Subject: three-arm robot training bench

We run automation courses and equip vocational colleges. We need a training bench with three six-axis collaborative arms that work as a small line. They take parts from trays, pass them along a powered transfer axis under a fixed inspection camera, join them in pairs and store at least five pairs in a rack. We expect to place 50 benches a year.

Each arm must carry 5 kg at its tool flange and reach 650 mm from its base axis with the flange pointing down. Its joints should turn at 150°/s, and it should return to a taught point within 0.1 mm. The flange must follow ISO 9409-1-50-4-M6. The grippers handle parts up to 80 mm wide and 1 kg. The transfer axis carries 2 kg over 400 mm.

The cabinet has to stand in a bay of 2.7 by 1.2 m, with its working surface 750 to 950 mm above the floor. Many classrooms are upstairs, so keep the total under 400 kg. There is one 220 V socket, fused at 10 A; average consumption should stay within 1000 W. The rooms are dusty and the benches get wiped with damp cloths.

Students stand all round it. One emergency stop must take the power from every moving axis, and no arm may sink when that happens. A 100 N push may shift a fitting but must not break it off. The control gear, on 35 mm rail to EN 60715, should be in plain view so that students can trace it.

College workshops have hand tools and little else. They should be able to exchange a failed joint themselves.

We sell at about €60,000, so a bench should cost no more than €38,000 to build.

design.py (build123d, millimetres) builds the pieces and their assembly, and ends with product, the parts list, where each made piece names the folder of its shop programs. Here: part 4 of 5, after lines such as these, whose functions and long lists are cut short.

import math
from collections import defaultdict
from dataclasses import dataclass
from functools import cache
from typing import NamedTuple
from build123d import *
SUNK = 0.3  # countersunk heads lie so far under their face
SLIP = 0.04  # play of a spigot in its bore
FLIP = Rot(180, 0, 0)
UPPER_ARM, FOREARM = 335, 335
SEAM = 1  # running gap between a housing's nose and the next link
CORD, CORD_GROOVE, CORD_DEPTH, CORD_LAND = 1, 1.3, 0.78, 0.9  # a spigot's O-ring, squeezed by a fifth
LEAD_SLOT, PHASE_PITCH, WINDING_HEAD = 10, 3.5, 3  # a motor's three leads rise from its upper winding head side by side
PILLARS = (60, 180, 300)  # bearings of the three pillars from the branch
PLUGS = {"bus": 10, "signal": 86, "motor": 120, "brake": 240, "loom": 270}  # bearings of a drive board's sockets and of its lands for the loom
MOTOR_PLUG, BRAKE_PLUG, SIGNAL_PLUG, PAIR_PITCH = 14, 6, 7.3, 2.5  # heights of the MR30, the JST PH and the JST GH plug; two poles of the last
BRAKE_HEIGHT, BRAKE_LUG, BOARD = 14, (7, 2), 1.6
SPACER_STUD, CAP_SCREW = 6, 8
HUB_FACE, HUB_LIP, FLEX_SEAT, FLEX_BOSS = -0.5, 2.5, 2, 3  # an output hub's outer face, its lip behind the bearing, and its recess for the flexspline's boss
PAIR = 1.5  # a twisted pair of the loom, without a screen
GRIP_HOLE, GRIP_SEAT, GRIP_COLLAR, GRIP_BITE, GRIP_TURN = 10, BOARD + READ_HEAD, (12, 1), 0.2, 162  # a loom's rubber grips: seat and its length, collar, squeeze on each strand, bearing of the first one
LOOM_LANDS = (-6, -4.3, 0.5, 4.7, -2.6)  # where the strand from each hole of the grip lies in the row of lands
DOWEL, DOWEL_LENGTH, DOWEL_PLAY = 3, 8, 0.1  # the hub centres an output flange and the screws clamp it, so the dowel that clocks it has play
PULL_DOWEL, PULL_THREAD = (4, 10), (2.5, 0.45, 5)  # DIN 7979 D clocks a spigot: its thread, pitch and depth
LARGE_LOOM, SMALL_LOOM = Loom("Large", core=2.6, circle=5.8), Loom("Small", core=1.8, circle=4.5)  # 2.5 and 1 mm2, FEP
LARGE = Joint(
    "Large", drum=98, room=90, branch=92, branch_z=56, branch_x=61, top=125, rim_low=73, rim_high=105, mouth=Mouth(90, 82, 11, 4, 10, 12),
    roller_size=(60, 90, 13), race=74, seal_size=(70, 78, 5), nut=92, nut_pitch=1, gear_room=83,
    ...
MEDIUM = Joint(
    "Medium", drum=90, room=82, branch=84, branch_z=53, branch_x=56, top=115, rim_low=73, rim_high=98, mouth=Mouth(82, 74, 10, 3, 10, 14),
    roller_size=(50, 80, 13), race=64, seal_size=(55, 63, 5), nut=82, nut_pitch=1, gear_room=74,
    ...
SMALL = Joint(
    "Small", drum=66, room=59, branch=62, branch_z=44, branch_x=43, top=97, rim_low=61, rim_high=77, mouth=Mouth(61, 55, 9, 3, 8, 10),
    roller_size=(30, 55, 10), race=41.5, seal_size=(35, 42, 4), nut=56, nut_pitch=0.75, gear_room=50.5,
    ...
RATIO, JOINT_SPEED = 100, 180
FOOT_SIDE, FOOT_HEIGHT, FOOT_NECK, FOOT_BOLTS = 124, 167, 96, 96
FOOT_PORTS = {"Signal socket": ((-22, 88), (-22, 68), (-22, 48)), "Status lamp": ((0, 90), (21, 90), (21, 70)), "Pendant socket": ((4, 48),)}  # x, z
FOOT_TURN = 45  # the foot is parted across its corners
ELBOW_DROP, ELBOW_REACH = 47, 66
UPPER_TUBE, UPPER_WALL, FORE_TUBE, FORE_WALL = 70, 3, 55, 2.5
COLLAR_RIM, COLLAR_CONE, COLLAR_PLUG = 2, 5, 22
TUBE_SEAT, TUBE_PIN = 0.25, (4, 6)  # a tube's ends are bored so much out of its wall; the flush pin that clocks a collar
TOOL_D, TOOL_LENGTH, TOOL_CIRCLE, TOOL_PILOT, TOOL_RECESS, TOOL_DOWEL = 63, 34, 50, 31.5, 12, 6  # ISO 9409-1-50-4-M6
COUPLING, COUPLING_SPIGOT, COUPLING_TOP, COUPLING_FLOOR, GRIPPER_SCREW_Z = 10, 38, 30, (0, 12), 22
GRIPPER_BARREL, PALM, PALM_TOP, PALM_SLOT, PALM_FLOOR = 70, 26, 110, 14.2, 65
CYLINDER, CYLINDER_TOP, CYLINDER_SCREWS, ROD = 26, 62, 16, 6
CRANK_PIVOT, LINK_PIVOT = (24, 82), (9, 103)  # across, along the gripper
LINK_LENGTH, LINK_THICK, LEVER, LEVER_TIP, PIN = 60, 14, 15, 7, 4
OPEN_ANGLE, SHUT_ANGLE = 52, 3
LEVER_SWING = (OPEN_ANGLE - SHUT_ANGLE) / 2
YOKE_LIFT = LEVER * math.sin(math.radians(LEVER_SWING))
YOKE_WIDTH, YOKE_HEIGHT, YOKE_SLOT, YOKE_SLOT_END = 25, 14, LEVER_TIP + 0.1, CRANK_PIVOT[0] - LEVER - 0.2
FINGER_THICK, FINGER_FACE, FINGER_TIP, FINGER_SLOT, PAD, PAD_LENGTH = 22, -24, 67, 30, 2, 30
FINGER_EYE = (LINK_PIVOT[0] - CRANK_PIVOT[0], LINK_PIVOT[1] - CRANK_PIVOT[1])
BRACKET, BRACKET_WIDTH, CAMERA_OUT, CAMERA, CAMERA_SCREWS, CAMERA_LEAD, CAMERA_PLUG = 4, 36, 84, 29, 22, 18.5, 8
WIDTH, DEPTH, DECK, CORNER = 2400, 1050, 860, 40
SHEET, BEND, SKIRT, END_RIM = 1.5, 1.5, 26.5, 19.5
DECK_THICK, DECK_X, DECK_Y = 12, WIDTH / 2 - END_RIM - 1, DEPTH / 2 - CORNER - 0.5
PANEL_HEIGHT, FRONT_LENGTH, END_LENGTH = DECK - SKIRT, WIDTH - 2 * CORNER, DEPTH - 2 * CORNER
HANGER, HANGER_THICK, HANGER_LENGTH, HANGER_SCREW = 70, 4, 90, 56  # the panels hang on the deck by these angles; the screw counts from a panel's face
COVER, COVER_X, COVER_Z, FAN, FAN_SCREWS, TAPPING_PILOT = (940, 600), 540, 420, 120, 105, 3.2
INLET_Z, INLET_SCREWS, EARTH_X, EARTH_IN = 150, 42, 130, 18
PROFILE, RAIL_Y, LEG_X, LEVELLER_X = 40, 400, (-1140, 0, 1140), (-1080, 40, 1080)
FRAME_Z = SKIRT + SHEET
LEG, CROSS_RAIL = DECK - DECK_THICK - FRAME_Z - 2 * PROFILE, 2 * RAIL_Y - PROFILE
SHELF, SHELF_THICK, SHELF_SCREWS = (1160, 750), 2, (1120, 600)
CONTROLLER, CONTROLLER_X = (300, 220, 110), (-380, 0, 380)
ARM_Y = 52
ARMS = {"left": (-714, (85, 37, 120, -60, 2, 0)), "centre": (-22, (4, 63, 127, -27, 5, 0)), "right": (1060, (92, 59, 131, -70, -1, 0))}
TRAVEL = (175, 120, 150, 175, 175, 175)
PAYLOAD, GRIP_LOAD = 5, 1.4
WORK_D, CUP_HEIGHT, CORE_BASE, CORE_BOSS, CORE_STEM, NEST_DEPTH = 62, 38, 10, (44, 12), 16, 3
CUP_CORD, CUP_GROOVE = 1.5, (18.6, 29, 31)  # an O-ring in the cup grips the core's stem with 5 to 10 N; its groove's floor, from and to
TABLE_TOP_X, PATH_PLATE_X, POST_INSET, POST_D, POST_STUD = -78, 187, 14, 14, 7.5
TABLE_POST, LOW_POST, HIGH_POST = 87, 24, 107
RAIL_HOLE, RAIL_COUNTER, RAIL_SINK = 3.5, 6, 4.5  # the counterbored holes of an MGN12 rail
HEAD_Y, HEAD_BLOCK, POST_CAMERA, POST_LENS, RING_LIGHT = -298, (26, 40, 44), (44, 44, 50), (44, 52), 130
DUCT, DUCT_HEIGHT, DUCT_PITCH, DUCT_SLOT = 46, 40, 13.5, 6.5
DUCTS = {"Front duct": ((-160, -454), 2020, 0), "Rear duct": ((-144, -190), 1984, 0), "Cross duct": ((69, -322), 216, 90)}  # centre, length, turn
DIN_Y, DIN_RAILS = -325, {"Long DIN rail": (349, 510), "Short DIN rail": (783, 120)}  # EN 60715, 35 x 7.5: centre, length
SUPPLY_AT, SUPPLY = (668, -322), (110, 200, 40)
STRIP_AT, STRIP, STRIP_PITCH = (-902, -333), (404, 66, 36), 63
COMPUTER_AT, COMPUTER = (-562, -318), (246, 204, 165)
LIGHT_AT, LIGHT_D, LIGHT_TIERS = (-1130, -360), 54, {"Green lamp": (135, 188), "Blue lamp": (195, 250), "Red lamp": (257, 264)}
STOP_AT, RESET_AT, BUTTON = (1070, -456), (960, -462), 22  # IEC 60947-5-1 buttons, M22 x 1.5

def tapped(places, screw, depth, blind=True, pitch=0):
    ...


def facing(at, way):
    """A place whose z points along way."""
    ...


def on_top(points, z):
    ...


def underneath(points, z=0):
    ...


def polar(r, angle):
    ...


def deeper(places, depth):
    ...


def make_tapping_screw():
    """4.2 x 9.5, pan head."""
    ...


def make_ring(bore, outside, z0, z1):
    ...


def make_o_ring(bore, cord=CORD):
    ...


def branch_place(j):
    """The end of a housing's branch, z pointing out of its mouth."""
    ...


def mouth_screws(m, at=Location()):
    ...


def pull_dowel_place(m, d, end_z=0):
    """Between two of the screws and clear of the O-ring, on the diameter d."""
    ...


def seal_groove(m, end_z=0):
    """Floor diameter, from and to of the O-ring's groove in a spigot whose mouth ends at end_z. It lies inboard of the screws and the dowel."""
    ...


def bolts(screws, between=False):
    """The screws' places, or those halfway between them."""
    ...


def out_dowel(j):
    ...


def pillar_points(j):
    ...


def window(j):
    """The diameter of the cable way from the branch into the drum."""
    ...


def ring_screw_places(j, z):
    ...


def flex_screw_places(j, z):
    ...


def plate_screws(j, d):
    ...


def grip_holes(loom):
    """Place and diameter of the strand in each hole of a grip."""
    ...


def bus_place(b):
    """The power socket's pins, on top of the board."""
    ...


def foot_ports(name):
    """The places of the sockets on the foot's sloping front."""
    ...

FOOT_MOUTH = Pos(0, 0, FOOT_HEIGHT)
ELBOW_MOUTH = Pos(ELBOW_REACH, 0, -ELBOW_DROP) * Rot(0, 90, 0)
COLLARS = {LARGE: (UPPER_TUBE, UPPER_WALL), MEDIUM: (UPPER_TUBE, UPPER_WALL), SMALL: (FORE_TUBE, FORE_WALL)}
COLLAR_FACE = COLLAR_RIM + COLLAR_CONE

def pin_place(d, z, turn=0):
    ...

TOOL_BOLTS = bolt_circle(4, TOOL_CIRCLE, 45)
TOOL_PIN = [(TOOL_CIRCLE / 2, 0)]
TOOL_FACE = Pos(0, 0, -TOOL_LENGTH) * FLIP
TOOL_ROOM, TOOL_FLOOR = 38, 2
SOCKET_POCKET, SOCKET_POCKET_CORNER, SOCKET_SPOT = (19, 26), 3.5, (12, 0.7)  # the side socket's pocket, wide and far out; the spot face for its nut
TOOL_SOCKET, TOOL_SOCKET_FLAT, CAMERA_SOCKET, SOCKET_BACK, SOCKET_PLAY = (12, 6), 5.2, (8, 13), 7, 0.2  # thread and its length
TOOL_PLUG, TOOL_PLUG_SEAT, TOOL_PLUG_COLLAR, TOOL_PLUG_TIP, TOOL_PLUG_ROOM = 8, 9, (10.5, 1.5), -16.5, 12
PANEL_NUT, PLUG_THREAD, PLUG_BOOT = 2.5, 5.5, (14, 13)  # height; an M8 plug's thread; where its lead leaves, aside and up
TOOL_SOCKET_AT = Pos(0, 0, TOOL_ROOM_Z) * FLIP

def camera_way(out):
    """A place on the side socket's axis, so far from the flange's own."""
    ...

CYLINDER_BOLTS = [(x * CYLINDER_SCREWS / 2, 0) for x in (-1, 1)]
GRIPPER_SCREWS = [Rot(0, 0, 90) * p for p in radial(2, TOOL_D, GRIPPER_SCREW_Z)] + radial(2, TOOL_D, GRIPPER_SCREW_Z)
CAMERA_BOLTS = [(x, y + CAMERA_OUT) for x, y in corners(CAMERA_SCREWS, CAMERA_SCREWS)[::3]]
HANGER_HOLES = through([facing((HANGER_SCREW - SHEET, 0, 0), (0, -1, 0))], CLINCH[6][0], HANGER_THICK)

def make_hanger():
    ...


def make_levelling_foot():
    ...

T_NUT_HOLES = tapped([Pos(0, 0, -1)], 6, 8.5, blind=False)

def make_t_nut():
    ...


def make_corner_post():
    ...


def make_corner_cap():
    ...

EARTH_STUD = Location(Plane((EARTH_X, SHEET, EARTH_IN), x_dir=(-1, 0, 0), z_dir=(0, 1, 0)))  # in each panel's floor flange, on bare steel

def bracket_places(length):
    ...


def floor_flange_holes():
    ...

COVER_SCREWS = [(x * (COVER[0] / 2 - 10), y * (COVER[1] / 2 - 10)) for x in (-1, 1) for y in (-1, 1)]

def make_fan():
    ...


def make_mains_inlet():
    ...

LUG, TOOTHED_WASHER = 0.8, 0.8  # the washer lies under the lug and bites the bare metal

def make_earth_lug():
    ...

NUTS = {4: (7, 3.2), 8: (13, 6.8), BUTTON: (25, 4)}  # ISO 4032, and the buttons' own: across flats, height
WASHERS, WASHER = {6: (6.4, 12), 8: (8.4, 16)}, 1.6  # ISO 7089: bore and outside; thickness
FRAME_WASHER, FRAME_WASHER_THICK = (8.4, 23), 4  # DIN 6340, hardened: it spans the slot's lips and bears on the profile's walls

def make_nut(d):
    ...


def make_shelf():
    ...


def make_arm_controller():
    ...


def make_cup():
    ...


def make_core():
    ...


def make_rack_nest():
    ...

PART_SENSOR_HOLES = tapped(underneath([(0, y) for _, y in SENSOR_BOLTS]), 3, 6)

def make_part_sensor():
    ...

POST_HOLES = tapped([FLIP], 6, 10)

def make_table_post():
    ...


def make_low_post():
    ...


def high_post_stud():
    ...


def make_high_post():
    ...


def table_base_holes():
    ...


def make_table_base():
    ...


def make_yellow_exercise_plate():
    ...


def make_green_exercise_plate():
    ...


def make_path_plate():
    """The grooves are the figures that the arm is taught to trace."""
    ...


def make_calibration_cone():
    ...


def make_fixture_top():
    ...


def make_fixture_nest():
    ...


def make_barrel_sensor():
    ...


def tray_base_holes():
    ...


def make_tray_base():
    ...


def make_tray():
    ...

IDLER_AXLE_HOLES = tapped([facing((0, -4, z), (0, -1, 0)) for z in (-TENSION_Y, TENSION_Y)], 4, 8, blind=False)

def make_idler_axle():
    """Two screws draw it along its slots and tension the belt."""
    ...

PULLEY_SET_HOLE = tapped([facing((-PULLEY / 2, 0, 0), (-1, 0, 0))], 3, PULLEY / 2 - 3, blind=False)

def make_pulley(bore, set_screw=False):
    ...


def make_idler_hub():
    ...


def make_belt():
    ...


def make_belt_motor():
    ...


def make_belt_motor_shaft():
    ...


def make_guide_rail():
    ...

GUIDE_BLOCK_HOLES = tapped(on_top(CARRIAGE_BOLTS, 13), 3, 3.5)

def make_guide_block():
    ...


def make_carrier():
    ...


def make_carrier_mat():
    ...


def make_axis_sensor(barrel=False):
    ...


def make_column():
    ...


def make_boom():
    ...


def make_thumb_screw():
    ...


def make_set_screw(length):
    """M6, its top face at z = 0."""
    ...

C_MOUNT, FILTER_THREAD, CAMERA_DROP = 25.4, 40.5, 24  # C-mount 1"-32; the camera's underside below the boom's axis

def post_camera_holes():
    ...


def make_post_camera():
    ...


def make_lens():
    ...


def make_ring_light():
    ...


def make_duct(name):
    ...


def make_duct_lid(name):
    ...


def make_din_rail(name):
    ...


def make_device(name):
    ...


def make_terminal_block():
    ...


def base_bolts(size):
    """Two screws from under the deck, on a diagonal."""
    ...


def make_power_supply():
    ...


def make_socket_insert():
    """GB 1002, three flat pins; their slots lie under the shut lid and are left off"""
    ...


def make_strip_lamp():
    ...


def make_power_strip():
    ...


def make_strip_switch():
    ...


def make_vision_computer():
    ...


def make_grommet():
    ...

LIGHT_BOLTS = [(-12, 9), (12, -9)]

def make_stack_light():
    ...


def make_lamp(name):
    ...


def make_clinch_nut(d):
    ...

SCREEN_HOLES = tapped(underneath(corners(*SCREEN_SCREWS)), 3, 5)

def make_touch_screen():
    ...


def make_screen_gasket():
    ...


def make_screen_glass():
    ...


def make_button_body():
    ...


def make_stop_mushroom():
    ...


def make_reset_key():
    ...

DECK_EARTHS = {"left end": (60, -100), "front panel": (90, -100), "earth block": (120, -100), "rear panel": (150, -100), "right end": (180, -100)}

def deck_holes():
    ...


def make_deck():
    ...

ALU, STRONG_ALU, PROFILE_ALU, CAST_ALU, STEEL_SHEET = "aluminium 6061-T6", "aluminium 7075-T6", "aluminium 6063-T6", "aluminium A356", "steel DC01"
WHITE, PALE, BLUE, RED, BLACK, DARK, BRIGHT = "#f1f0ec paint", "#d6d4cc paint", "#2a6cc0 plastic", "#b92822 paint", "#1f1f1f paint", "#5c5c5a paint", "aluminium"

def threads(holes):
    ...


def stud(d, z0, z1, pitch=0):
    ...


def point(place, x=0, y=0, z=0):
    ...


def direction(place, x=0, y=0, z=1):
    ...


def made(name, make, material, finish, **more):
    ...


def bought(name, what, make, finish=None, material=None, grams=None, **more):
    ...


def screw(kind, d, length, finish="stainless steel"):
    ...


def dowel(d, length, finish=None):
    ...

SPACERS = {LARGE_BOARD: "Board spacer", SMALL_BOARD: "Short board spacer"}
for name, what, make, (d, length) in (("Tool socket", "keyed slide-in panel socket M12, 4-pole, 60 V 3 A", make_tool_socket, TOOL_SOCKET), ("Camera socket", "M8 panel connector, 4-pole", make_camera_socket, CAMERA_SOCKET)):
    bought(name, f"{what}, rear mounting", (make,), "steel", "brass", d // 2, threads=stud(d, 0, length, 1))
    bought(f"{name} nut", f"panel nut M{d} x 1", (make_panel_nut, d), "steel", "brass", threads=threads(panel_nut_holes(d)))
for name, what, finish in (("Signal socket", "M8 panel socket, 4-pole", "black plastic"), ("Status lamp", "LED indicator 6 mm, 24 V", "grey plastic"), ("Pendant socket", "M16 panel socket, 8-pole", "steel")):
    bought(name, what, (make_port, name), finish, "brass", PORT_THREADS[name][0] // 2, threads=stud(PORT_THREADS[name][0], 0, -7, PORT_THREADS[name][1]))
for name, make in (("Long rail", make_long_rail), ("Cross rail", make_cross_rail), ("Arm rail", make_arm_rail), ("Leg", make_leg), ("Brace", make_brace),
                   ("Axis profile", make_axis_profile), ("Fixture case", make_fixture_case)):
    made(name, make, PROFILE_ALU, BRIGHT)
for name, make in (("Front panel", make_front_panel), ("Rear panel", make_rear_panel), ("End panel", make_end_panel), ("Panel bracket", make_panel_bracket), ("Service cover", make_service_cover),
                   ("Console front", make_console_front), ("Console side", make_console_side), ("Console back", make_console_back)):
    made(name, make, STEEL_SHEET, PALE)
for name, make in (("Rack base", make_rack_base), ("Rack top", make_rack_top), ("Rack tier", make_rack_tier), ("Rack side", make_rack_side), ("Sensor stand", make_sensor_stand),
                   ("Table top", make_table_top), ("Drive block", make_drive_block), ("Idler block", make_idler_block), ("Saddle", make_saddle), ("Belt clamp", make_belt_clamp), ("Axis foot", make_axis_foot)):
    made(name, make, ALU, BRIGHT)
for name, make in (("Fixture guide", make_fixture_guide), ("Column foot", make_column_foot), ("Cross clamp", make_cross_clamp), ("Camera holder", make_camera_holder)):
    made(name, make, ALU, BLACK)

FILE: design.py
for name, make in (("Tray", make_tray), ("Fixture top", make_fixture_top), ("Carrier", make_carrier), ("Calibration cone", make_calibration_cone)):
    made(name, make, ALU, DARK)
for name, make in (("Rack nest", make_rack_nest), ("Fixture nest", make_fixture_nest), ("Path plate", make_path_plate)):
    made(name, make, "acetal (POM)", "white plastic")
made("Deck", make_deck, ALU, DARK, threads=threads(deck_holes()))
made("Corner post", make_corner_post, PROFILE_ALU, PALE)
made("Shelf", make_shelf, "galvanised steel DX51D", "zinc steel")
made("Hanger", make_hanger, "mild steel S235", PALE)
made("Table base", make_table_base, ALU, "#a9a9ab paint", threads=threads(table_base_holes()))
made("Tray base", make_tray_base, ALU, BRIGHT, threads=threads(tray_base_holes()))
made("Table post", make_table_post, ALU, BLACK, threads=threads(POST_HOLES) + stud(6, TABLE_POST + 2, TABLE_POST + POST_STUD))
made("Low post", make_low_post, ALU, BRIGHT, threads=threads(POST_HOLES) + stud(6, LOW_POST + 2, LOW_POST + POST_STUD))
made("High post", make_high_post, ALU, BRIGHT, threads=threads(POST_HOLES) + stud(6, HIGH_POST + 2, HIGH_POST + high_post_stud()))
made("Idler axle", make_idler_axle, "stainless steel 303", "stainless steel", threads=threads(IDLER_AXLE_HOLES))
made("Column", make_column, PROFILE_ALU, BLACK)
made("Boom", make_boom, PROFILE_ALU, BLACK)
made("Carrier mat", make_carrier_mat, "rubber EPDM", "white plastic")
made("Yellow exercise plate", make_yellow_exercise_plate, "acrylic", "#f0ee3c plastic")
made("Green exercise plate", make_green_exercise_plate, "acrylic", "#38ad3c plastic")
made("Cup", make_cup, "acetal (POM)", "#c02a26 plastic")
made("Core", make_core, "acetal (POM)", "#e2d43a plastic")

TAPPING = bought("Tapping screw", "TAPPING 4.2x9.5", (make_tapping_screw,))
bought("Clinch nut", "CLINCH M4", (make_clinch_nut, 4))
bought("Clinch nut M6", "CLINCH M6", (make_clinch_nut, 6))
for d, sizes in WASHERS.items():
    bought(f"Washer M{d}", f"ISO7089 M{d}", (make_ring, *sizes, 0, WASHER))
bought("Frame washer", "hardened washer DIN 6340 8.4", (make_ring, *FRAME_WASHER, 0, FRAME_WASHER_THICK), "zinc steel", "steel", 11)
bought("Cup O-ring", f"ORING {CORE_STEM}x{CUP_CORD}", (make_o_ring, CORE_STEM, CUP_CORD), "black rubber", "rubber NBR")
bought("Nut", "ISO4032 M4", (make_nut, 4))
bought("Foot nut", "ISO4032 M8", (make_nut, 8))
bought("Toothed washer", "toothed lock washer DIN 6798 A 4.3", (make_ring, 4.3, 8, 0, TOOTHED_WASHER), "zinc steel", "steel", 0.2)
bought("Earth lug", "ring terminal M4 for the earth wire", (make_earth_lug,), "zinc steel", "copper", 2)
bought("Set screw", "ISO4026 M6x8", (make_set_screw, 8), "blackened steel")
bought("Thumb screw", "knurled thumb screw M5 x 10", (make_thumb_screw,), "stainless steel", "steel", 12, threads=stud(5, 0, 10))
bought("Levelling foot", "levelling foot 50 mm with M8 stud", (make_levelling_foot,), "zinc steel", "steel", 150, threads=stud(8, 14, FRAME_Z + PROFILE + 20))
bought("T-nut", "T-slot nut M6 for 8 mm slots", (make_t_nut,), "zinc steel", "steel", 12, threads=threads(T_NUT_HOLES))
bought("Corner cap", "end cap for R40 corner profile", (make_corner_cap,), "white plastic", "PA6", 10)
bought("Fan", "fan 120 mm, 24 V 3 W", (make_fan,), "black plastic", "PBT-GF30", 160)
bought("Mains inlet", "IEC 60320 C20 inlet 250 V 16 A, with earth pin", (make_mains_inlet,), "black plastic", "PA6", 25)
bought("Arm controller", "arm controller with fused supply, 220 V in, 48 V 600 W out (24 A peak), regeneration clamp with its resistor (150 J a stop), CAN, camera port, two-channel safe stop that cuts the torque after a safety-rated delay, safety-rated limits on speed, force and travel", (make_arm_controller,), "dark grey paint", "steel", 5500)
bought("Part sensor", "photoelectric sensor 24 V", (make_part_sensor,), "dark grey plastic", "ABS", 12, threads=threads(PART_SENSOR_HOLES))
bought("Barrel sensor", "photoelectric sensor M18, 24 V", (make_barrel_sensor,), "grey plastic", "brass", 35, threads=stud(18, 0, -22, 1))
bought("Axis sensor", "photoelectric position sensor 24 V, side view, 5 to 30 mm", (make_axis_sensor,), "light grey plastic", "ABS", 6)
bought("End sensor", "photoelectric limit sensor 24 V with 18 mm barrel, side view", (make_axis_sensor, True), "light grey plastic", "ABS", 12)
bought("Drive pulley", "timing pulley T5, 22 teeth, bore 8", (make_pulley, 8 + SLIP, True), BRIGHT, "aluminium", 30, threads=threads(PULLEY_SET_HOLE))
bought("Idler pulley", "idler pulley T5, 22 teeth, on two ball bearings", (make_pulley, 16), BRIGHT, "aluminium", 25)
bought("Idler hub", "idler pulley T5, 22 teeth, on two ball bearings", (make_idler_hub,), "steel", "steel", 12)
bought("Timing belt", "timing belt T5 x 10, open-ended", (make_belt,), "grey plastic", "TPU", 35)
BELT_MOTOR = "planetary gear motor 32 mm with encoder and driver, 24 V 25 W, 1 N m (2 peak), 180 rpm"
bought("Belt motor", BELT_MOTOR, (make_belt_motor,), "black paint", "steel", 330)
bought("Belt motor shaft", BELT_MOTOR, (make_belt_motor_shaft,), "steel", "steel", 20)
bought("Guide rail", "linear guide MGN12H", (make_guide_rail,), "steel", "steel", 330)
bought("Stop sleeve", f"spacer sleeve 3.2 x 5.8 x {RAIL_SINK}", (make_ring, 3.2, 5.8, -RAIL_SINK, 0), "zinc steel", "steel", 0.6)
bought("Guide block", "linear guide MGN12H", (make_guide_block,), "steel", "steel", 54, threads=threads(GUIDE_BLOCK_HOLES))
bought("Post camera", "industrial colour camera 44 mm, C-mount, PoE 3 W, with a 24 V light output", (make_post_camera,), "black paint", "aluminium", 140, threads=threads(post_camera_holes()))
bought("Lens", "C-mount lens 12 mm", (make_lens,), "black paint", "aluminium", 110, threads=stud(C_MOUNT, 0, 4, 0.8) + threads(tapped(underneath([(0, 0)], -POST_LENS[1]), FILTER_THREAD, 5, False, 0.5)))
bought("Ring light", "LED ring light 130 mm, 24 V 6 W, filter-thread mount", (make_ring_light,), "#58585a paint", "aluminium", 220, threads=stud(FILTER_THREAD, 0, 4, 0.5))
for name, (_, length, _) in DUCTS.items():
    bought(name, f"slotted wiring duct {DUCT} x {DUCT_HEIGHT} x {length}", (make_duct, name), "#e4e4e0 plastic", "PVC", round(0.24 * length))
    bought(f"{name} lid", f"snap lid for wiring duct {DUCT} x {length}", (make_duct_lid, name), "white plastic", "PVC", round(0.11 * length))
for name, (_, length) in DIN_RAILS.items():
    bought(name, f"top-hat rail EN 60715 35 x 7.5 x {length}", (make_din_rail, name), "zinc steel", "steel", round(0.35 * length))
for name, what, finish, grams in (
    ("Breaker", "two-pole circuit breaker 230 V C10 with 30 mA residual-current trip", "#9a9a9a plastic", 220), ("Safety relay", "two-channel safety relay 24 V, three 6 A safety contacts and a signal contact", "#e6e6e4 plastic", 180),
    ("Contactor", "contactor 230 V 25 A, coil 24 V", "#dededc plastic", 420), ("PLC", "PLC 24 V 10 W with Ethernet and motion output", "#4c4c4e plastic", 750),
    ("Network switch", "PoE Ethernet switch 24 V 15 W", "#444446 plastic", 250), ("IO gateway", "remote I/O module 24 V 3 W", "#444446 plastic", 220)):
    bought(name, f"{what}, with DIN rail clip", (make_device, name), finish, "PC", grams)
bought("Terminal block", "four-way terminal block 24 V, with DIN rail clip", (make_terminal_block,), "black plastic", "PA6", 70)
bought("Earth block", "eight-way protective earth terminal block, with DIN rail clip", (make_terminal_block,), "black plastic", "PA6", 90)
bought("Power supply", "enclosed power supply 220 V to 24 V 150 W, fused", (make_power_supply,), "#f4f4f4 paint", "aluminium", 700, threads=threads(tapped(underneath(base_bolts(SUPPLY)), 4, 6)))
POWER_STRIP = "six-way splash-proof power strip IP44, 250 V 10 A, with switch and a spring lid on each socket"
bought("Power strip", POWER_STRIP, (make_power_strip,), "#cfd0ce plastic", "PC", 450, threads=threads(tapped(underneath(base_bolts(STRIP)), 4, 6)))
bought("Strip switch", POWER_STRIP, (make_strip_switch,), "red plastic", "PC", 3)
bought("Strip lamp", POWER_STRIP, (make_strip_lamp,), "red plastic", "PC", 0.2)
bought("Socket insert", POWER_STRIP, (make_socket_insert,), "#4fae58 plastic", "PC", 11)
bought("Vision computer", "vision computer in a black case, 220 V 150 W, with two PoE camera ports", (make_vision_computer,), "#2a2a2a plastic", "ABS", 4200, threads=threads(tapped(underneath(base_bolts(COMPUTER)), 4, 6)))
bought("Desk grommet", "square desk grommet for an 80 mm hole", (make_grommet,), "white plastic", "ABS", 55)
STACK_LIGHT = "LED stack light with buzzer, 24 V 4 W"
bought("Stack light", STACK_LIGHT, (make_stack_light,), "#e6e6dc plastic", "PC", 200, threads=threads(tapped(underneath(LIGHT_BOLTS), 4, 5.5)))
for name, colour in zip(LIGHT_TIERS, ("#8ab83e", "#3a6cb0", "#dc4a3c")):
    bought(name, STACK_LIGHT, (make_lamp, name), f"{colour} plastic", "PC", 30)
TOUCH_SCREEN = "13.3 inch touch panel, 24 V 15 W"
bought("Touch screen", TOUCH_SCREEN, (make_touch_screen,), "#cfcfcb plastic", "ABS", 1500, threads=threads(SCREEN_HOLES))
bought("Screen gasket", TOUCH_SCREEN, (make_screen_gasket,), "black rubber", "foam", 1)
bought("Screen glass", TOUCH_SCREEN, (make_screen_glass,), "#1f4596 plastic", "glass", 130)
for name, head, what, make, finish in (
    ("Emergency stop", "Stop mushroom", "emergency stop button 22 mm, two break contacts", make_stop_mushroom, "red plastic"),
    ("Reset button", "Reset key", "metal push button 22 mm, one make contact", make_reset_key, "stainless steel")):
    bought(name, what, (make_button_body,), "stainless steel", "stainless steel", 40, threads=stud(BUTTON, 0, -14, 1.5))
    bought(head, what, (make,), finish, "PC", 6)
bought("Button nut", f"panel nut M{BUTTON} x 1.5", (make_nut, BUTTON), "steel", "brass", 5, threads=threads(tapped([Pos(0, 0, NUTS[BUTTON][1])], BUTTON, NUTS[BUTTON][1], False, 1.5)))


# ---------------------------------------------------------------- where each copy stands, and in what order it is fitted

BENCH = "bench"
places, bodies = defaultdict(list), defaultdict(list, {BENCH: []})
joins, joints, loops, couples, drives, tools, cables, order = ([] for _ in range(8))
UP, DOWN = [0, 0, 1], [0, 0, -1]
CONTROLLER_TOP = FRAME_Z + PROFILE + SHELF_THICK + CONTROLLER[2]


def copy(name, body, place):
    places[name].append(place)
    bodies[body].append(f"{name}-{len(places[name])}")
    return bodies[body][-1]


class Stage:
    """A sub-assembly that is built aside, or with no name the bench itself."""

    def __init__(self, name=None):
        self.name, self.steps = name, []

    def step(self, names, way, travel, **more):
        self.steps.append({"put": names, **({"from": way, "travel": travel} if self.steps else {}), **more})
        return names

    def put(self, name, body, place, way=None, travel=150, **more):
        """One copy; it comes along its own z unless a way is given."""
        return self.step([copy(name, body, place)], way or direction(place), travel, **more)[0]

    def put_all(self, name, body, spots, way=None, travel=150):
        batches = defaultdict(list)
        for place in spots:
            batches[tuple(way or direction(place))].append(copy(name, body, place))
        return [name for way, batch in batches.items() for name in self.step(batch, list(way), travel)]

    def unit(self, parts, way, travel=150):
        """The parts of one bought unit, which go in together."""
        return self.step([copy(*part) for part in parts], way, travel)

    def screws(self, kind, d, length, body, at, spots, **look):
        sunk = SUNK * (kind == "Countersunk")
        return self.put_all(screw(kind, d, length, **look), body, deeper([at * p for p in spots], sunk), travel=length + 12)

    def washer_screws(self, d, length, spots):
        """Cap screws of the frame, with washers that bridge the profile's slot."""
        self.put_all(f"Washer M{d}", BENCH, spots, travel=20)
        self.screws("Cap", d, length, BENCH, Location(), deeper(spots, -WASHER))

    def frame_screws(self, spots, kind="Button", length=60):
        """The screws that join the frame's members or hold an arm's foot, each on a thick washer."""
        self.put_all("Frame washer", BENCH, spots, travel=20)
        self.screws(kind, 8, length, BENCH, Location(), deeper(spots, -FRAME_WASHER_THICK))

    def wrap(self, name, body, place, how):
        self.steps.append({"put": [copy(name, body, place)], "in_place": how})

    def take(self, other, way=None, travel=200):
        order.append({"group": other.name, "steps": other.steps})
        self.step([f"@{other.name}"], way, travel)


def join(how, one, *others):
    joins.extend([one, other, how] for other in others)


def lay(d, *stops, finish="black rubber"):
    """A cable through (body, place, point, direction) stops."""
    cables.append({"d": d, "finish": finish, "through": [[body, point(at, *p), direction(at, *way)] for body, at, p, way in stops]})


def run(body, at, corner_points, radius):
    """The stops of a cable that runs straight between corners and rounds each with that radius."""
    spots = [Vector(p) for p in corner_points]
    ways = [(b - a).normalized() for a, b in zip(spots, spots[1:])]
    stops = [(spots[0], ways[0])]
    for corner, before, after in zip(spots[1:], ways, ways[1:]):
        reach = radius * math.tan(math.radians(before.get_angle(after)) / 2)
        stops += [(corner - before * reach, before), (corner + after * reach, after)]
    stops.append((spots[-1], ways[-1]))
    return [(body, at, tuple(p), tuple(way)) for k, (p, way) in enumerate(stops) if not k or (p - stops[k - 1][0]).length > 0.5]


def backward(stops):
    return [(body, at, p, tuple(-v for v in way)) for body, at, p, way in stops[::-1]]


def seen_from(at, stop):
    """Where a cable's stop lies in that place's own coordinates."""
    return point(at.inverse() * stop[1], *stop[2])


# A length of loom is a list of stops for each strand, in this order: the CAN pair, the camera's two pairs, ground, 48 V.
SHEATHS = ("grey rubber", "grey rubber", "grey rubber", "black rubber", "red rubber")


def lay_loom(loom, *lengths):
    for d, sheath, *stops in zip((PAIR, PAIR, PAIR, loom.core, loom.core), SHEATHS, *lengths):
        lay(d, *sum(stops, []), finish=sheath)


def strand_holes(b):
    """The hole of the grip that each strand takes; the cores lie as the poles of that board's socket do."""
    return (0, 1, 4, 2, 3) if b.bus.plus_outside else (0, 1, 4, 3, 2)


def in_grip(loom, b, body, at):
    """The strands as they pass a grip, along its -z."""
    return [[(body, at, (*grip_holes(loom)[k][0], 0), DOWN)] for k in strand_holes(b)]


def through_shaft(j, body, at, output, twist):
    """From the lands over an arch to the board's grip, and down the liner to the flange's grip. Only between the grips do the strands wind round each other:
    they lie straight with the joint in the middle of its range, and are set with 2 mm of slack, of which its ends take up 0.4."""
    length, top, r = [], j.board_z + BOARD, j.loom.circle / 2
    high, low, bend = j.ring_top - 1, HUB_FACE, 3 * j.loom.core + 0.1
    for k in strand_holes(j.board):
        bearing = GRIP_TURN + 72 * k
        land, hole = point(Rot(0, 0, PLUGS["loom"]), j.board.plug_r, LOOM_LANDS[k])[:2], polar(r, bearing)
        arch = top + GRIP_COLLAR[1] + bend + 0.8 * (hole[1] > 0)  # the far strands pass over the near ones
        stops = run(body, at, [(*land, top), (*land, arch), (*hole, arch), (*hole, high)], bend)
        for share in (0.2, 0.4, 0.6, 0.8):
            angle = bearing + share * twist
            stops.append((body if share < 0.5 else output, at, (*polar(r, angle), high + share * (low - high)), (*polar(r * math.radians(twist) / (high - low), angle + 90), -1)))
        length.append(stops + [(output, at, (*polar(r, bearing + twist), z), DOWN) for z in (low, j.out_floor)])
    return length


def to_sockets(j, body, at, before):
    """On from the branch: up beside the motor and over its flat, the pairs to the signal socket under the board, the cores through its notch to the power socket."""
    b, starts = j.board, [seen_from(at, stops[-1]) for stops in before]
    window_top, signal, bus = j.branch_z + window(j) / 2, Rot(0, 0, PLUGS["signal"]), Pos(0, 0, j.board_z) * bus_place(b)
    length = []
    for k, (x, y, z) in enumerate(starts):
        d = PAIR if k < 3 else b.loom.core
        bend, lane = 3 * d + 0.1, (j.sleeve + d) / 2 + 0.3 + 1.9 * (z > j.branch_z + 0.1)
        if k < 3:
            row = sorted(start[1] for start in starts[:3]).index(y) - 1
            plug = point(signal, b.plug_r, row * PAIR_PITCH, j.board_z - SIGNAL_PLUG)
            level = plug[2] - bend - (row + 1) * (PAIR + 0.2)
            way = [(lane, 3 + 2.2 * row, min(level - 2, window_top - 3 - 1.2 * row)), (*polar(j.pillar_circle / 2 + 5.5, PILLARS[0]), level), (*plug[:2], level), plug]
        else:
            side = 1 if (k == 4) == b.bus.plus_outside else -1
            plug, over = (point(bus, side * b.bus.pitch / 2, -b.bus.length - out, b.bus.height / 2) for out in (0, bend))
            way = [(lane, -(1.2 + 0.8 * side) * d, j.plate_z + 1), (*over[:2], j.sleeve_top + bend), over, plug]
        length.append(run(body, at, [(x, y, z), (lane, y, z), *way], bend)[1:])
    return length


def in_branch(j, body, at):
    """The strands where they enter a housing from a link's tube."""
    return in_grip(j.board.loom, j.board, body, at * branch_place(j) * Pos(0, 0, SEAM + j.out_floor) * Rot(0, 0, GRIP_TURN - 180))


def slack_coil(body, at, before, after, bore):
    """Three loose turns along a link's tube, which begins at that place: they let the plugs be drawn out of its end."""
    length, count = [], 14
    for k, (start, end) in enumerate(zip(before, after)):
        (x0, y0, z0), (x1, y1, z1) = seen_from(at, start[-1]), seen_from(at, end[0])
        first, last, r = math.degrees(math.atan2(y0, x0)), math.degrees(math.atan2(y1, x1)), math.hypot(x0, y0)
        turn, swell = 3 * 360 + (last - first + 180) % 360 - 180, bore * (0.22 + 0.045 * k)
        spot = lambda t: Vector(*polar(r + swell * math.sin(math.pi * t) ** 2, first + turn * t), z0 + (z1 - z0) * t)
        length.append([(body, at, tuple(spot(n / count)), tuple((spot(n / count + 0.001) - spot(n / count - 0.001)).normalized())) for n in range(1, count)])
    return length


def through_elbow(body, mouth, before):
    bend = 25
    ends = [mouth * Pos(bend, 0, bend - ELBOW_DROP) * Rot(0, -angle, 0) * Pos(-bend, 0, 0) for angle in (0, 90)]
    return [[(body, end, (*seen_from(mouth, stops[-1])[:2], z), DOWN) for end, z in zip((*ends, ends[1]), (0, 0, bend - ELBOW_REACH))] for stops in before]


def to_tool_sockets(body, mouth, before):
    """Each strand makes a loop in the tool flange, so that the sockets are fitted with the flange lifted off."""
    high, low, bend = -SMALL.mouth.depth - 2, CAMERA_LEAD - TOOL_LENGTH, 3 * PAIR + 0.1
    back, r = SOCKET_BACK - SOCKET_POCKET[1], TOOL_ROOM / 2 - 1.5
    to_tool = lambda out, turn: [(*polar(r, out), high), (*polar(r + 1, out + turn / 2), high), (*polar(r, out + turn), low), (*polar(TOOL_SOCKET[0] / 2, out + turn), low)]
    to_camera = lambda side: [(side * r, -1, low - 1), (side * 12, back + bend, low - 2), (side, back + bend, low - 2), (side, back, low - 2)]
    ways = (to_tool(260, 105), to_camera(1), to_camera(-1), to_tool(20, 105), to_tool(100, 105))
    starts = [seen_from(mouth, stops[-1]) for stops in before]
    return [run(body, mouth, [start, (*start[:2], high), *way], bend if k < 3 else 3 * SMALL_LOOM.core + 0.1)[1:] for k, (start, way) in enumerate(zip(starts, ways))]


def to_controller(x, controller, before):
    """From the first joint down through foot and deck, side by side in a braided sleeve that is left off"""
    ends = [seen_from(Location(), stops[-1])[1::-1] for stops in before]
    lanes = [ARM_Y + (sorted(ends).index(end) - 2) * LARGE_LOOM.core for end in ends]
    return [run(BENCH, Location(), [(x, y, DECK + FOOT_HEIGHT - 50), (x, y, 640), (controller, y, 330), (controller, y, CONTROLLER_TOP)], 60) for y in lanes]


spigots = {}  # where each one stands


def seal_spigot(stage, j, spigot, body, mouth):
    spigots[spigot] = mouth.position
    stage.wrap(f"{j.name} O-ring", body, mouth * Pos(0, 0, seal_groove(j.mouth)[1] + CORD_GROOVE / 2), "opened")  # stretched over the spigot


# The joints' cap screws are of class 12.9 and the mouths' screws of 10.9. All screws, ring nuts and spacers of arms and carrier,
# except those in the plastic caps, go in with medium threadlocker, which is not listed
def build_joint(j, name, at, mouth, body, output, twist):
    """A joint module without its cap: the housing stands at 'at' on body; its output flange, turned by twist from the middle of its range, lies in the mouth of the link 'output'."""
    part = lambda what: f"{j.name} {what}"
    rotor, up, down, flange_at = f"{name} rotor", direction(at), direction(at, z=-1), mouth * Pos(0, 0, SEAM)
    bearing = lambda z: [(part("bearing inner ring"), rotor, at * Pos(0, 0, z)), (part("bearing outer ring"), body, at * Pos(0, 0, z))]

    spindle = Stage(f"{name} spindle")
    shaft = spindle.put(part("rotor shaft"), rotor, at)
    bush = spindle.put(part("tube bush"), rotor, at * Pos(0, 0, j.shaft_end))  # steadies the cable tube and its encoder ring, and keeps the grease from the encoders
    magnets = spindle.put(part("rotor"), rotor, at, down)
    rear, _ = spindle.unit(bearing(j.rear_bearing_z), up)

    motor = Stage(f"{name} motor")
    sleeve = motor.put(part("motor sleeve"), body, at)
    stator = motor.put(part("stator"), body, at)
    front, _ = motor.unit(bearing(j.front_bearing_z), down)  # between lip and snap ring it takes the wave generator's thrust both ways
    snap_ring = motor.put(part("snap ring"), body, at, down)
    motor.take(spindle, up)  # pressed in while a sleeve backs the front bearing's inner ring
    motor.put(part("wave washer"), body, at * Pos(0, 0, j.rear_bearing_z + j.bearing_width))
    motor.put(part("end plate"), body, at)
    motor.screws("Countersunk", 3, 8, body, at, plate_screws(j, j.sleeve), finish="blackened steel")
    _, brake_disc = motor.unit([(part("brake body"), body, at), (part("brake disc"), rotor, at)], up)
    motor.put_all(part("pillar"), body, [at * p for p in on_top(pillar_points(j), j.brake_z + BRAKE_LUG[1])])
    wave = motor.put(part("wave generator"), rotor, at, down)  # pressed on by its hub, with the shaft's other end on the anvil
    motor_ring = motor.put(part("motor encoder ring"), rotor, at)

    cup = Stage(f"{name} cup")
    hub = cup.put(part("output hub"), output, flange_at)
    cup.unit([(part("roller inner ring"), output, flange_at), (part("roller outer ring"), body, at)], down)  # slid on; the flange nips it against the hub's lip
    flexspline = cup.put(part("flexspline"), output, flange_at)
    cup.screws("Cap", j.flex_screws.d, j.flex_screws.length, output, flange_at, flex_screw_places(j, j.flex_z + FLEX_BOSS), finish="blackened steel")
    tube = cup.put(part("cable tube"), output, flange_at)
    liner = cup.put(part("tube liner"), output, flange_at)  # drawn in stretched; it reaches from grip to grip

    retainer = Stage(f"{name} retainer")
    nut = retainer.put(part("ring nut"), body, at)
    seal = retainer.put(part("lip seal"), body, at, down)

    outlet = Stage(f"{name} output")
    flange = outlet.put(part("output flange"), output, flange_at)
    seal_spigot(outlet, j, flange, output, mouth)

    drive, board_at = Stage(f"{name} drive"), at * Pos(0, 0, j.board_z)
    board = drive.put(j.board.name, body, board_at)
    head = drive.put(j.board.name.replace("drive board", "encoder head"), body, board_at, down)
    connector = drive.put(part("loom connector"), body, board_at * bus_place(j.board))

    module = Stage(name)
    shell = module.put(part("housing"), body, at)
    module.put(part("circular spline"), body, at)
    module.take(motor, up)
    module.screws("Cap", j.ring_screws.d, j.ring_screws.length, body, at, ring_screw_places(j, j.web_z), finish="blackened steel")
    module.take(cup, down)
    module.take(retainer, down)
    pin = module.put(dowel(DOWEL, DOWEL_LENGTH), output, flange_at * Pos(*out_dowel(j)[0], HUB_FACE - DOWEL_LENGTH / 2), down)
    module.put(part("bearing shim"), output, flange_at, down)  # picked once the ring's depth under the hub's face and the flange's rim are measured
    module.take(outlet, down)
    module.screws("Cap", j.out_screws.d, j.out_screws.length, output, flange_at, underneath(bolts(j.out_screws), j.out_floor), finish="blackened steel")
    output_ring = module.put(part("output encoder ring"), output, flange_at)
    module.take(drive, up)
    module.put_all(SPACERS[j.board], body, [board_at * p for p in on_top(pillar_points(j), BOARD)])  # the encoders are zeroed after this
    # The loom comes with its plugs on. Its bare ends are threaded in from the flange, through both grips, and soldered to the board.
    outer_grip = module.put(f"{j.loom.name} loom grip", output, at * Rot(0, 0, GRIP_TURN + twist) * Pos(0, 0, HUB_FACE - GRIP_SEAT) * FLIP, travel=30)
    inner_grip = module.put(f"{j.loom.name} loom grip", body, board_at * Rot(0, 0, GRIP_TURN) * Pos(0, 0, BOARD), travel=30)
    rim = module.put(part("gasket"), body, at * Location(j.rim_plane), up)

    join("glue", shaft, magnets, motor_ring)
    join("press", shaft, bush, front, rear, brake_disc, wave)
    join("glue", sleeve, stator)
    join("snap", sleeve, snap_ring)
    join("press", hub, tube, pin)
    join("press", tube, liner)
    join("glue", tube, output_ring)
    join("press", nut, seal)
    join("press", flange, outer_grip)
    join("press", board, inner_grip)
    join("glue", shell, rim)  # self-adhesive
    join("solder", board, head, connector)
    joints.append({"name": rotor, "type": "hinge", "on": body, "moves": rotor, "at": point(at, z=j.stator_z), "axis": up})
    motor_at, brake_at = at * Rot(0, 0, PLUGS["motor"]), at * Rot(0, 0, PLUGS["brake"])
    for y in (-PHASE_PITCH, 0, PHASE_PITCH):
        lay(j.board.phase_lead, (body, motor_at, (j.lead_r, y, j.stator_top), UP), (body, motor_at, (j.board.plug_r, y, j.board_z - MOTOR_PLUG), UP), finish="orange rubber")
    coil_z = j.brake_z + BRAKE_HEIGHT / 2
    lay(1.5, *run(body, brake_at, [(j.brake / 2, 0, coil_z), (j.board.plug_r, 0, coil_z), (j.board.plug_r, 0, j.board_z - BRAKE_PLUG)], 5), finish="blue rubber")
    return module, [stator, magnets], [wave, flexspline]


def close_joint(stage, j, body, at):
    """The cap goes on once the loom that comes in by the branch is plugged to the board."""
    stage.put(f"{j.name} cap", body, at, travel=70)
    stage.put_all("Sealing screw", body, [at * p for p in on_top(pillar_points(j), j.top - SUNK)], travel=CAP_SCREW + 12)

def close_mouth(stage, j, body, at):
    """The dowel and the radial screws of a mouth, and the band that is stretched over them. Threadlocker seals screws and dowel in a collar's through holes. For service, the dowel is drawn by its thread."""
    m = j.mouth
    spigot = min(spigots, key=lambda name: (spigots[name] - at.position).length)
    join("press", spigot, stage.put("Pull dowel", body, at * pull_dowel_place(m, m.neck) * Pos(0, 0, -PULL_DOWEL[1] - SUNK), travel=20))
    stage.screws("Countersunk", m.screw, m.screw_length, body, at, mouth_screws(m), finish="blackened steel")
    stage.wrap(f"{j.name} band", body, at, "opened")  # a closed ring, parked on the link beforehand and stretched over the screws


def build_tube(name, tube, body, start, end, sizes):
    """A link's tube with its two bonded and pinned collars, which stand at the mouths start and end."""
    stage = Stage(name)
    first = stage.put(f"{sizes[0].name} collar", body, start)
    pipe = stage.put(tube, body, start * Pos(0, 0, COLLAR_FACE))
    second = stage.put(f"{sizes[1].name} collar", body, end, direction(start))
    join("glue", pipe, first, second)
    for j, mouth, plug in zip(sizes, (start, end), (first, second)):
        seat = mouth * pin_place(COLLARS[j][0], COLLAR_FACE + COLLAR_PLUG / 2) * Pos(0, 0, -TUBE_PIN[1] - 0.1)
        join("press", plug, stage.put(dowel(*TUBE_PIN, finish=WHITE), body, seat, travel=20))
        seal_spigot(stage, j, plug, body, mouth)
    return stage


def build_tool_flange(arm, hand, at, camera):
    """The flange with its two sockets; the camera's is capped on an arm without one."""
    stage, side, (d, length) = Stage(f"{arm} tool flange"), at * camera_way(SOCKET_POCKET[1]), CAMERA_SOCKET
    flange = stage.put("Tool flange", hand, at)
    stage.steps.append({"put": [copy("Camera socket", hand, side)], "path": [direction(side, z=-length - 1), direction(at, z=TOOL_LENGTH)]})
    stage.put("Camera socket nut", hand, at * camera_way(TOOL_D / 2 - SOCKET_SPOT[1]), travel=20)
    stage.put("Camera plug" if camera else "Flange plug", hand, side * Pos(0, 0, length - PLUG_THREAD), travel=20)
    stage.put("Tool socket", hand, at * TOOL_SOCKET_AT, direction(at), 40)
    stage.put("Tool socket nut", hand, at * TOOL_SOCKET_AT * Pos(0, 0, TOOL_FLOOR), travel=20)
    if camera:
        aside, near, far = PLUG_BOOT[0], SOCKET_POCKET[1] + length - PLUG_THREAD + PLUG_BOOT[1], CAMERA_OUT - (CAMERA + CAMERA_PLUG) / 2
        loop = [(aside, near), (aside + 10, near), (aside + 10, far), (d / 2, far)]
        lay(2.5, *run(hand, at * TOOL_FACE, [(x, y, -CAMERA_LEAD) for x, y in loop], 8.5))
    return stage, flange


def build_gripper(stage, arm, hand, face, camera):
    """The gripper on the tool face, with or without a wrist camera."""
    out = direction(face)
    pin = stage.put(dowel(TOOL_DOWEL, 16 + BRACKET * camera), hand, face * Pos(*TOOL_PIN[0], -7))
    if camera:
        eye = Stage(f"{arm} camera")
        eye.put("Camera bracket", hand, face)
        eye.put("Wrist camera", hand, face * Pos(0, CAMERA_OUT), direction(face, z=-1))
        eye.screws("Cap", 3, 8, hand, face, on_top(CAMERA_BOLTS, BRACKET))
        stage.take(eye, out)
    at = face * Pos(0, 0, BRACKET * camera)
    yoke, yoke_z = f"{arm} yoke", CRANK_PIVOT[1] + YOKE_LIFT
    flat = lambda x, z, turn, thick, side=1: at * Rot(0, 0, 90 - 90 * side) * Pos(x, thick / 2, z) * Rot(90, 0, 0) * Rot(0, 0, turn)

    drive = Stage(f"{arm} gripper drive")
    join("press", drive.put("Gripper coupling", hand, at), drive.put("Long tool plug" if camera else "Tool plug", hand, at))  # with its key toward the dowel's slot
    lay(3, *((hand, at, (0, 0, COUPLING_FLOOR[1] - depth), UP) for depth in (TOOL_PLUG_ROOM, 0)))
    cylinder = drive.unit([("Gripper cylinder", hand, at), ("Gripper rod", yoke, at * Pos(0, 0, yoke_z - YOKE_HEIGHT / 2))], out)
    drive.screws("Cap", 3, 16, hand, at, underneath(CYLINDER_BOLTS, COUPLING_FLOOR[0]), finish="blackened steel")
    drive.put("Yoke", yoke, flat(0, yoke_z, 0, LINK_THICK), out)
    stage.take(drive, out)
    stage.screws("Cap", 6, 16, hand, at, on_top(TOOL_BOLTS, COUPLING - 6.5))
    body = stage.put("Gripper body", hand, at)
    stage.screws("Cap", 4, 12, hand, at, deeper(GRIPPER_SCREWS, 5.8), finish="blackened steel")

    grip = f"{arm} grip"
    joints.append({"name": grip, "type": "slide", "on": hand, "moves": yoke, "at": point(at, z=CYLINDER_TOP), "axis": direction(at, z=-1), "range": [0, round(2 * YOKE_LIFT, 2)]})
    drives.append({"joint": grip, "by": cylinder, "rated": 300, "peak": 400, "speed": 15, "brake": False})  # its lead screw locks itself
    dx, dz = polar(LINK_LENGTH, 90 - OPEN_ANGLE)
    pad_z = FINGER_TIP - 2 - PAD_LENGTH / 2
    tools.append({"on": body, "at": point(at, z=CRANK_PIVOT[1] + dz + pad_z), "payload_kg": GRIP_LOAD})
    for side, which in ((1, "a"), (-1, "b")):
        crank, link, finger = (f"{arm} {what} {which}" for what in ("crank", "link", "finger"))
        across, aside = direction(at, 0, side, 0), direction(at, side, 0, 0)
        finger_at = flat(CRANK_PIVOT[0] + dx, CRANK_PIVOT[1] + dz, 0, FINGER_THICK, side)
        stage.put("Crank", crank, flat(*CRANK_PIVOT, 90 - OPEN_ANGLE, LINK_THICK, side), aside)
        stage.put("Finger link", link, flat(*LINK_PIVOT, 90 - OPEN_ANGLE, LINK_THICK, side), out)
        join("press", body, *stage.put_all(dowel(PIN, PALM), hand, [flat(*pivot, 0, PALM, side) for pivot in (CRANK_PIVOT, LINK_PIVOT)], travel=40))
        tip = stage.put("Finger", finger, finger_at, out)
        join("press", tip, *stage.put_all(dowel(PIN, FINGER_THICK), finger, [finger_at * Pos(*eye) for eye in ((0, 0), FINGER_EYE)], travel=40))
        pad_at = finger_at * Location(Plane((FINGER_FACE, pad_z, FINGER_THICK / 2), x_dir=(0, 0, 1), z_dir=(-1, 0, 0)))
        join("glue", tip, stage.put("Finger pad", finger, pad_at, travel=20))
        swing = [SHUT_ANGLE - OPEN_ANGLE, 0]
        joints.append({"name": crank, "type": "hinge", "on": hand, "moves": crank, "at": point(at, side * CRANK_PIVOT[0], 0, CRANK_PIVOT[1]), "axis": across, "range": swing})
        joints.append({"name": link, "type": "hinge", "on": hand, "moves": link, "at": point(at, side * LINK_PIVOT[0], 0, LINK_PIVOT[1]), "axis": across, "range": swing})
        joints.append({"name": finger, "type": "hinge", "on": crank, "moves": finger, "at": point(finger_at, z=FINGER_THICK / 2), "axis": across, "range": [0, -swing[0]]})
        loops.append({"between": [link, finger], "at": point(finger_at, *FINGER_EYE, FINGER_THICK / 2), "axis": across})
        lever_x = CRANK_PIVOT[0] - LEVER * math.cos(math.radians(LEVER_SWING))
        loops.append({"type": "slot", "between": [yoke, crank], "at": point(at, side * lever_x, 0, yoke_z), "axis": across, "along": aside})
    return pin


def foot_place(arm):
    return Pos(ARMS[arm][0], ARM_Y, DECK) * Rot(0, 0, -FOOT_TURN)


def build_arm(arm, camera):
    """An arm from its first joint on. As two modules come together, the loom of one is fed up through the other's branch and plugged under its cap."""
    x, (bearing, lean, bend, pitch, yaw, roll) = ARMS[arm]
    shoulder, upper, fore, wrist_1, wrist_2, hand = (f"{arm} {link}" for link in ("shoulder", "upper arm", "forearm", "wrist 1", "wrist 2", "hand"))
    foot_at, gap, back = foot_place(arm), Pos(0, 0, SEAM), Pos(0, 0, -SEAM)
    mouth_1 = foot_at * FOOT_MOUTH
    at_1 = mouth_1 * gap * Rot(0, 0, FOOT_TURN + bearing)
    mouth_2 = at_1 * branch_place(LARGE)
    at_2 = mouth_2 * gap * Rot(0, 0, lean - 180)
    at_3 = at_2 * Pos(UPPER_ARM, 0, LARGE.branch_z - MEDIUM.branch_z) * Rot(0, 0, 180)
    mouth_3 = at_3 * Rot(0, 0, 180 - bend) * back
    at_4 = mouth_3 * Pos(FOREARM, 0, SMALL.branch_z - ELBOW_DROP) * Rot(0, 180, 0)
    mouth_4 = at_4 * Rot(0, 0, 180 + pitch) * back
    at_5 = mouth_4 * branch_place(SMALL).inverse()
    mouth_5 = at_5 * Rot(0, 0, 90 + yaw) * back
    at_6 = mouth_5 * branch_place(SMALL).inverse()
    mouth_6 = at_6 * Rot(0, 0, roll - 90) * back

    # size, housing's place, mouth, housing's link, output's link, angle in the pose, and which way the joint counts
    chain = ((LARGE, at_1, mouth_1, shoulder, BENCH, bearing, 1), (LARGE, at_2, mouth_2, upper, shoulder, lean, 1), (MEDIUM, at_3, mouth_3, upper, fore, bend, -1),
             (SMALL, at_4, mouth_4, fore, wrist_1, pitch, 1), (SMALL, at_5, mouth_5, wrist_1, wrist_2, yaw, 1), (SMALL, at_6, mouth_6, wrist_2, hand, roll, 1))
    modules, looms = [], []
    for k, (j, at, mouth, body, output, angle, sense) in enumerate(chain):
        name, carried = f"{arm} J{k + 1}", k < 2  # the first two housings ride on their outputs
        on, moves = (output, body) if carried else (body, output)
        joints.append({"name": name, "type": "hinge", "on": on, "moves": moves, "at": point(at), "axis": direction(at, z=sense), "range": [-TRAVEL[k] - angle, TRAVEL[k] - angle]})
        twist = angle * sense * (-1 if carried else 1)
        module, motor, gearing = build_joint(j, name, at, mouth, body, output, twist)
        looms.append(through_shaft(j, body, at, output, twist))
        couples.append({"follows": f"{name} rotor", "drive": name, "ratio": RATIO * sense * (1 if carried else -1), "between": gearing, "unit": True})
        drives.append({"joint": name, "by": motor, "rated": j.rated, "peak": j.peak, "speed": JOINT_SPEED, "brake": True})
        modules.append(module)

    stage = Stage(f"{arm} arm")
    stage.take(modules[0])

    def fit(other, j, body, mouth, sign=1):
        stage.take(other, direction(mouth, z=sign))
        close_mouth(stage, j, body, mouth)

    upper_ends, fore_ends = (at_2 * branch_place(LARGE), at_3 * branch_place(MEDIUM)), (mouth_3 * ELBOW_MOUTH, at_4 * branch_place(SMALL))
    fit(modules[1], LARGE, shoulder, mouth_2)
    close_joint(stage, LARGE, shoulder, at_1)
    fit(build_tube(f"{arm} upper tube", "Upper tube", upper, *upper_ends, (LARGE, MEDIUM)), LARGE, upper, upper_ends[0])
    close_joint(stage, LARGE, upper, at_2)
    fit(modules[2], MEDIUM, upper, upper_ends[1], -1)
    close_joint(stage, MEDIUM, upper, at_3)
    stage.put("Elbow", fore, mouth_3, direction(mouth_3, z=-1))
    close_mouth(stage, MEDIUM, fore, mouth_3)
    fit(build_tube(f"{arm} forearm tube", "Forearm tube", fore, *fore_ends, (SMALL, SMALL)), SMALL, fore, fore_ends[0])
    for module, body, at, mouth in zip(modules[3:], (fore, wrist_1, wrist_2), (at_4, at_5, at_6), (fore_ends[1], mouth_4, mouth_5)):
        fit(module, SMALL, body, mouth, -1)
        close_joint(stage, SMALL, body, at)
    wrist_end, flange = build_tool_flange(arm, hand, mouth_6, camera)
    fit(wrist_end, SMALL, hand, mouth_6, -1)
    tools.append({"on": flange, "at": point(mouth_6 * TOOL_FACE), "payload_kg": PAYLOAD})
    join("glue", flange, build_gripper(stage, arm, hand, mouth_6 * TOOL_FACE, camera))  # threadlocker holds the dowel

    controller = (CONTROLLER_X[list(ARMS).index(arm)], ARM_Y, CONTROLLER_TOP)
    into_2, into_3, into_4 = in_branch(LARGE, upper, at_2), in_branch(MEDIUM, upper, at_3), in_branch(SMALL, fore, at_4)
    from_2 = [backward(entry + way) for entry, way in zip(into_2, to_sockets(LARGE, upper, at_2, into_2))]
    elbow = through_elbow(fore, mouth_3, looms[2])
    lay_loom(LARGE_LOOM, looms[0], to_controller(x, controller[0], looms[0]))
    lay_loom(LARGE_LOOM, looms[1], to_sockets(LARGE, shoulder, at_1, looms[1]))
    lay_loom(LARGE_LOOM, from_2, slack_coil(upper, upper_ends[0], from_2, into_3, UPPER_TUBE - 2 * UPPER_WALL), into_3, to_sockets(MEDIUM, upper, at_3, into_3))  # plugged at both ends
    lay_loom(SMALL_LOOM, looms[2], elbow, slack_coil(fore, fore_ends[0], elbow, into_4, FORE_TUBE - 2 * FORE_WALL), into_4, to_sockets(SMALL, fore, at_4, into_4))
    lay_loom(SMALL_LOOM, looms[3], to_sockets(SMALL, wrist_1, at_5, looms[3]))
    lay_loom(SMALL_LOOM, looms[4], to_sockets(SMALL, wrist_2, at_6, looms[4]))
    lay_loom(SMALL_LOOM, looms[5], to_tool_sockets(hand, mouth_6, looms[5]))
    for k, port in enumerate(foot_at * p for name in FOOT_PORTS for p in foot_ports(name)):
        u, v = polar(14, 215 + 18 * k)  # beside the loom
        inside = (x + u, ARM_Y + v)
        lead = [point(port, z=-7), point(port, z=-17), (*inside, DECK + 12), (*inside, 640), (controller[0] + u, ARM_Y + v, 330), (controller[0] + u, ARM_Y + v, controller[2])]
        lay(2.5, *run(BENCH, Location(), lead, 8))
    return stage


REAR = Location(Plane((0, DEPTH / 2, SKIRT), x_dir=(-1, 0, 0), z_dir=(0, 1, 0)))
PANEL_LUGS = {}
DECK_LUGS = {name: Pos(*at, DECK - DECK_THICK - TOOTHED_WASHER) * Rot(0, 0, 90) * FLIP for name, at in DECK_EARTHS.items()}


def build_panel(title, name, at, length, hangers):
    wall = Stage(title)
    panel = wall.put(name, BENCH, at)
    join("weld", panel, *wall.put_all("Panel bracket", BENCH, [at * p for p in bracket_places(length)]))
    for x in hangers:
        hanger_at = at * Location(Plane((x, PANEL_HEIGHT - DECK_THICK, SHEET), x_dir=(0, 0, 1), z_dir=(1, 0, 0)))
        hanger = Stage(f"hanger {len(places['Hanger']) + 1}")
        join("weld", panel, angle := hanger.put("Hanger", BENCH, hanger_at))
        join("press", angle, hanger.put("Clinch nut M6", BENCH, hanger_at * HANGER_HOLES[0].place * Pos(0, 0, -HANGER_THICK) * FLIP, travel=20))
        wall.take(hanger, direction(at))
    if name != "End panel":
        join("press", panel, *wall.put_all("Clinch nut M6", BENCH, [at * h.place * Pos(0, 0, -SHEET) * FLIP for h in floor_flange_holes()], travel=20))
    stud_at = at * EARTH_STUD
    PANEL_LUGS[title] = stud_at * Pos(0, 0, TOOTHED_WASHER)
    wall.screws("Button", 4, 10, BENCH, stud_at, [Pos(0, 0, -SHEET) * FLIP])
    for part, z in (("Toothed washer", 0), ("Earth lug", TOOTHED_WASHER), ("Nut", TOOTHED_WASHER + LUG)):
        wall.put(part, BENCH, stud_at * Pos(0, 0, z), travel=20)
    if name == "Rear panel":
        join("press", panel, *wall.put_all("Clinch nut", BENCH, [at * Pos(x + u, COVER_Z + v, SHEET) for x in (-COVER_X, COVER_X) for u, v in COVER_SCREWS], travel=20))
        inlet_at, ears = REAR * Pos(0, INLET_Z), [(s * INLET_SCREWS / 2, 0) for s in (-1, 1)]
        wall.put("Mains inlet", BENCH, inlet_at)
        wall.screws("Button", 4, 10, BENCH, inlet_at, on_top(ears, 3))
        wall.put_all("Nut", BENCH, [inlet_at * p * Rot(0, 0, 30) for p in underneath(ears, -SHEET)], travel=40)
    return wall


def along_y(x, z):
    return Location(Plane((x, -CROSS_RAIL / 2, z), x_dir=(1, 0, 0), z_dir=(0, 1, 0)))


def put_long_rail(stage, z, side):
    stage.put("Long rail", BENCH, Location(Plane((-FRONT_LENGTH / 2, side * RAIL_Y, z), x_dir=(0, 1, 0), z_dir=(1, 0, 0))), [0, side, 0])


def tie_rails(stage, z, xs):
    stage.frame_screws([facing((x, side * (RAIL_Y + PROFILE / 2), z), (0, side, 0)) for side in (-1, 1) for x in xs])
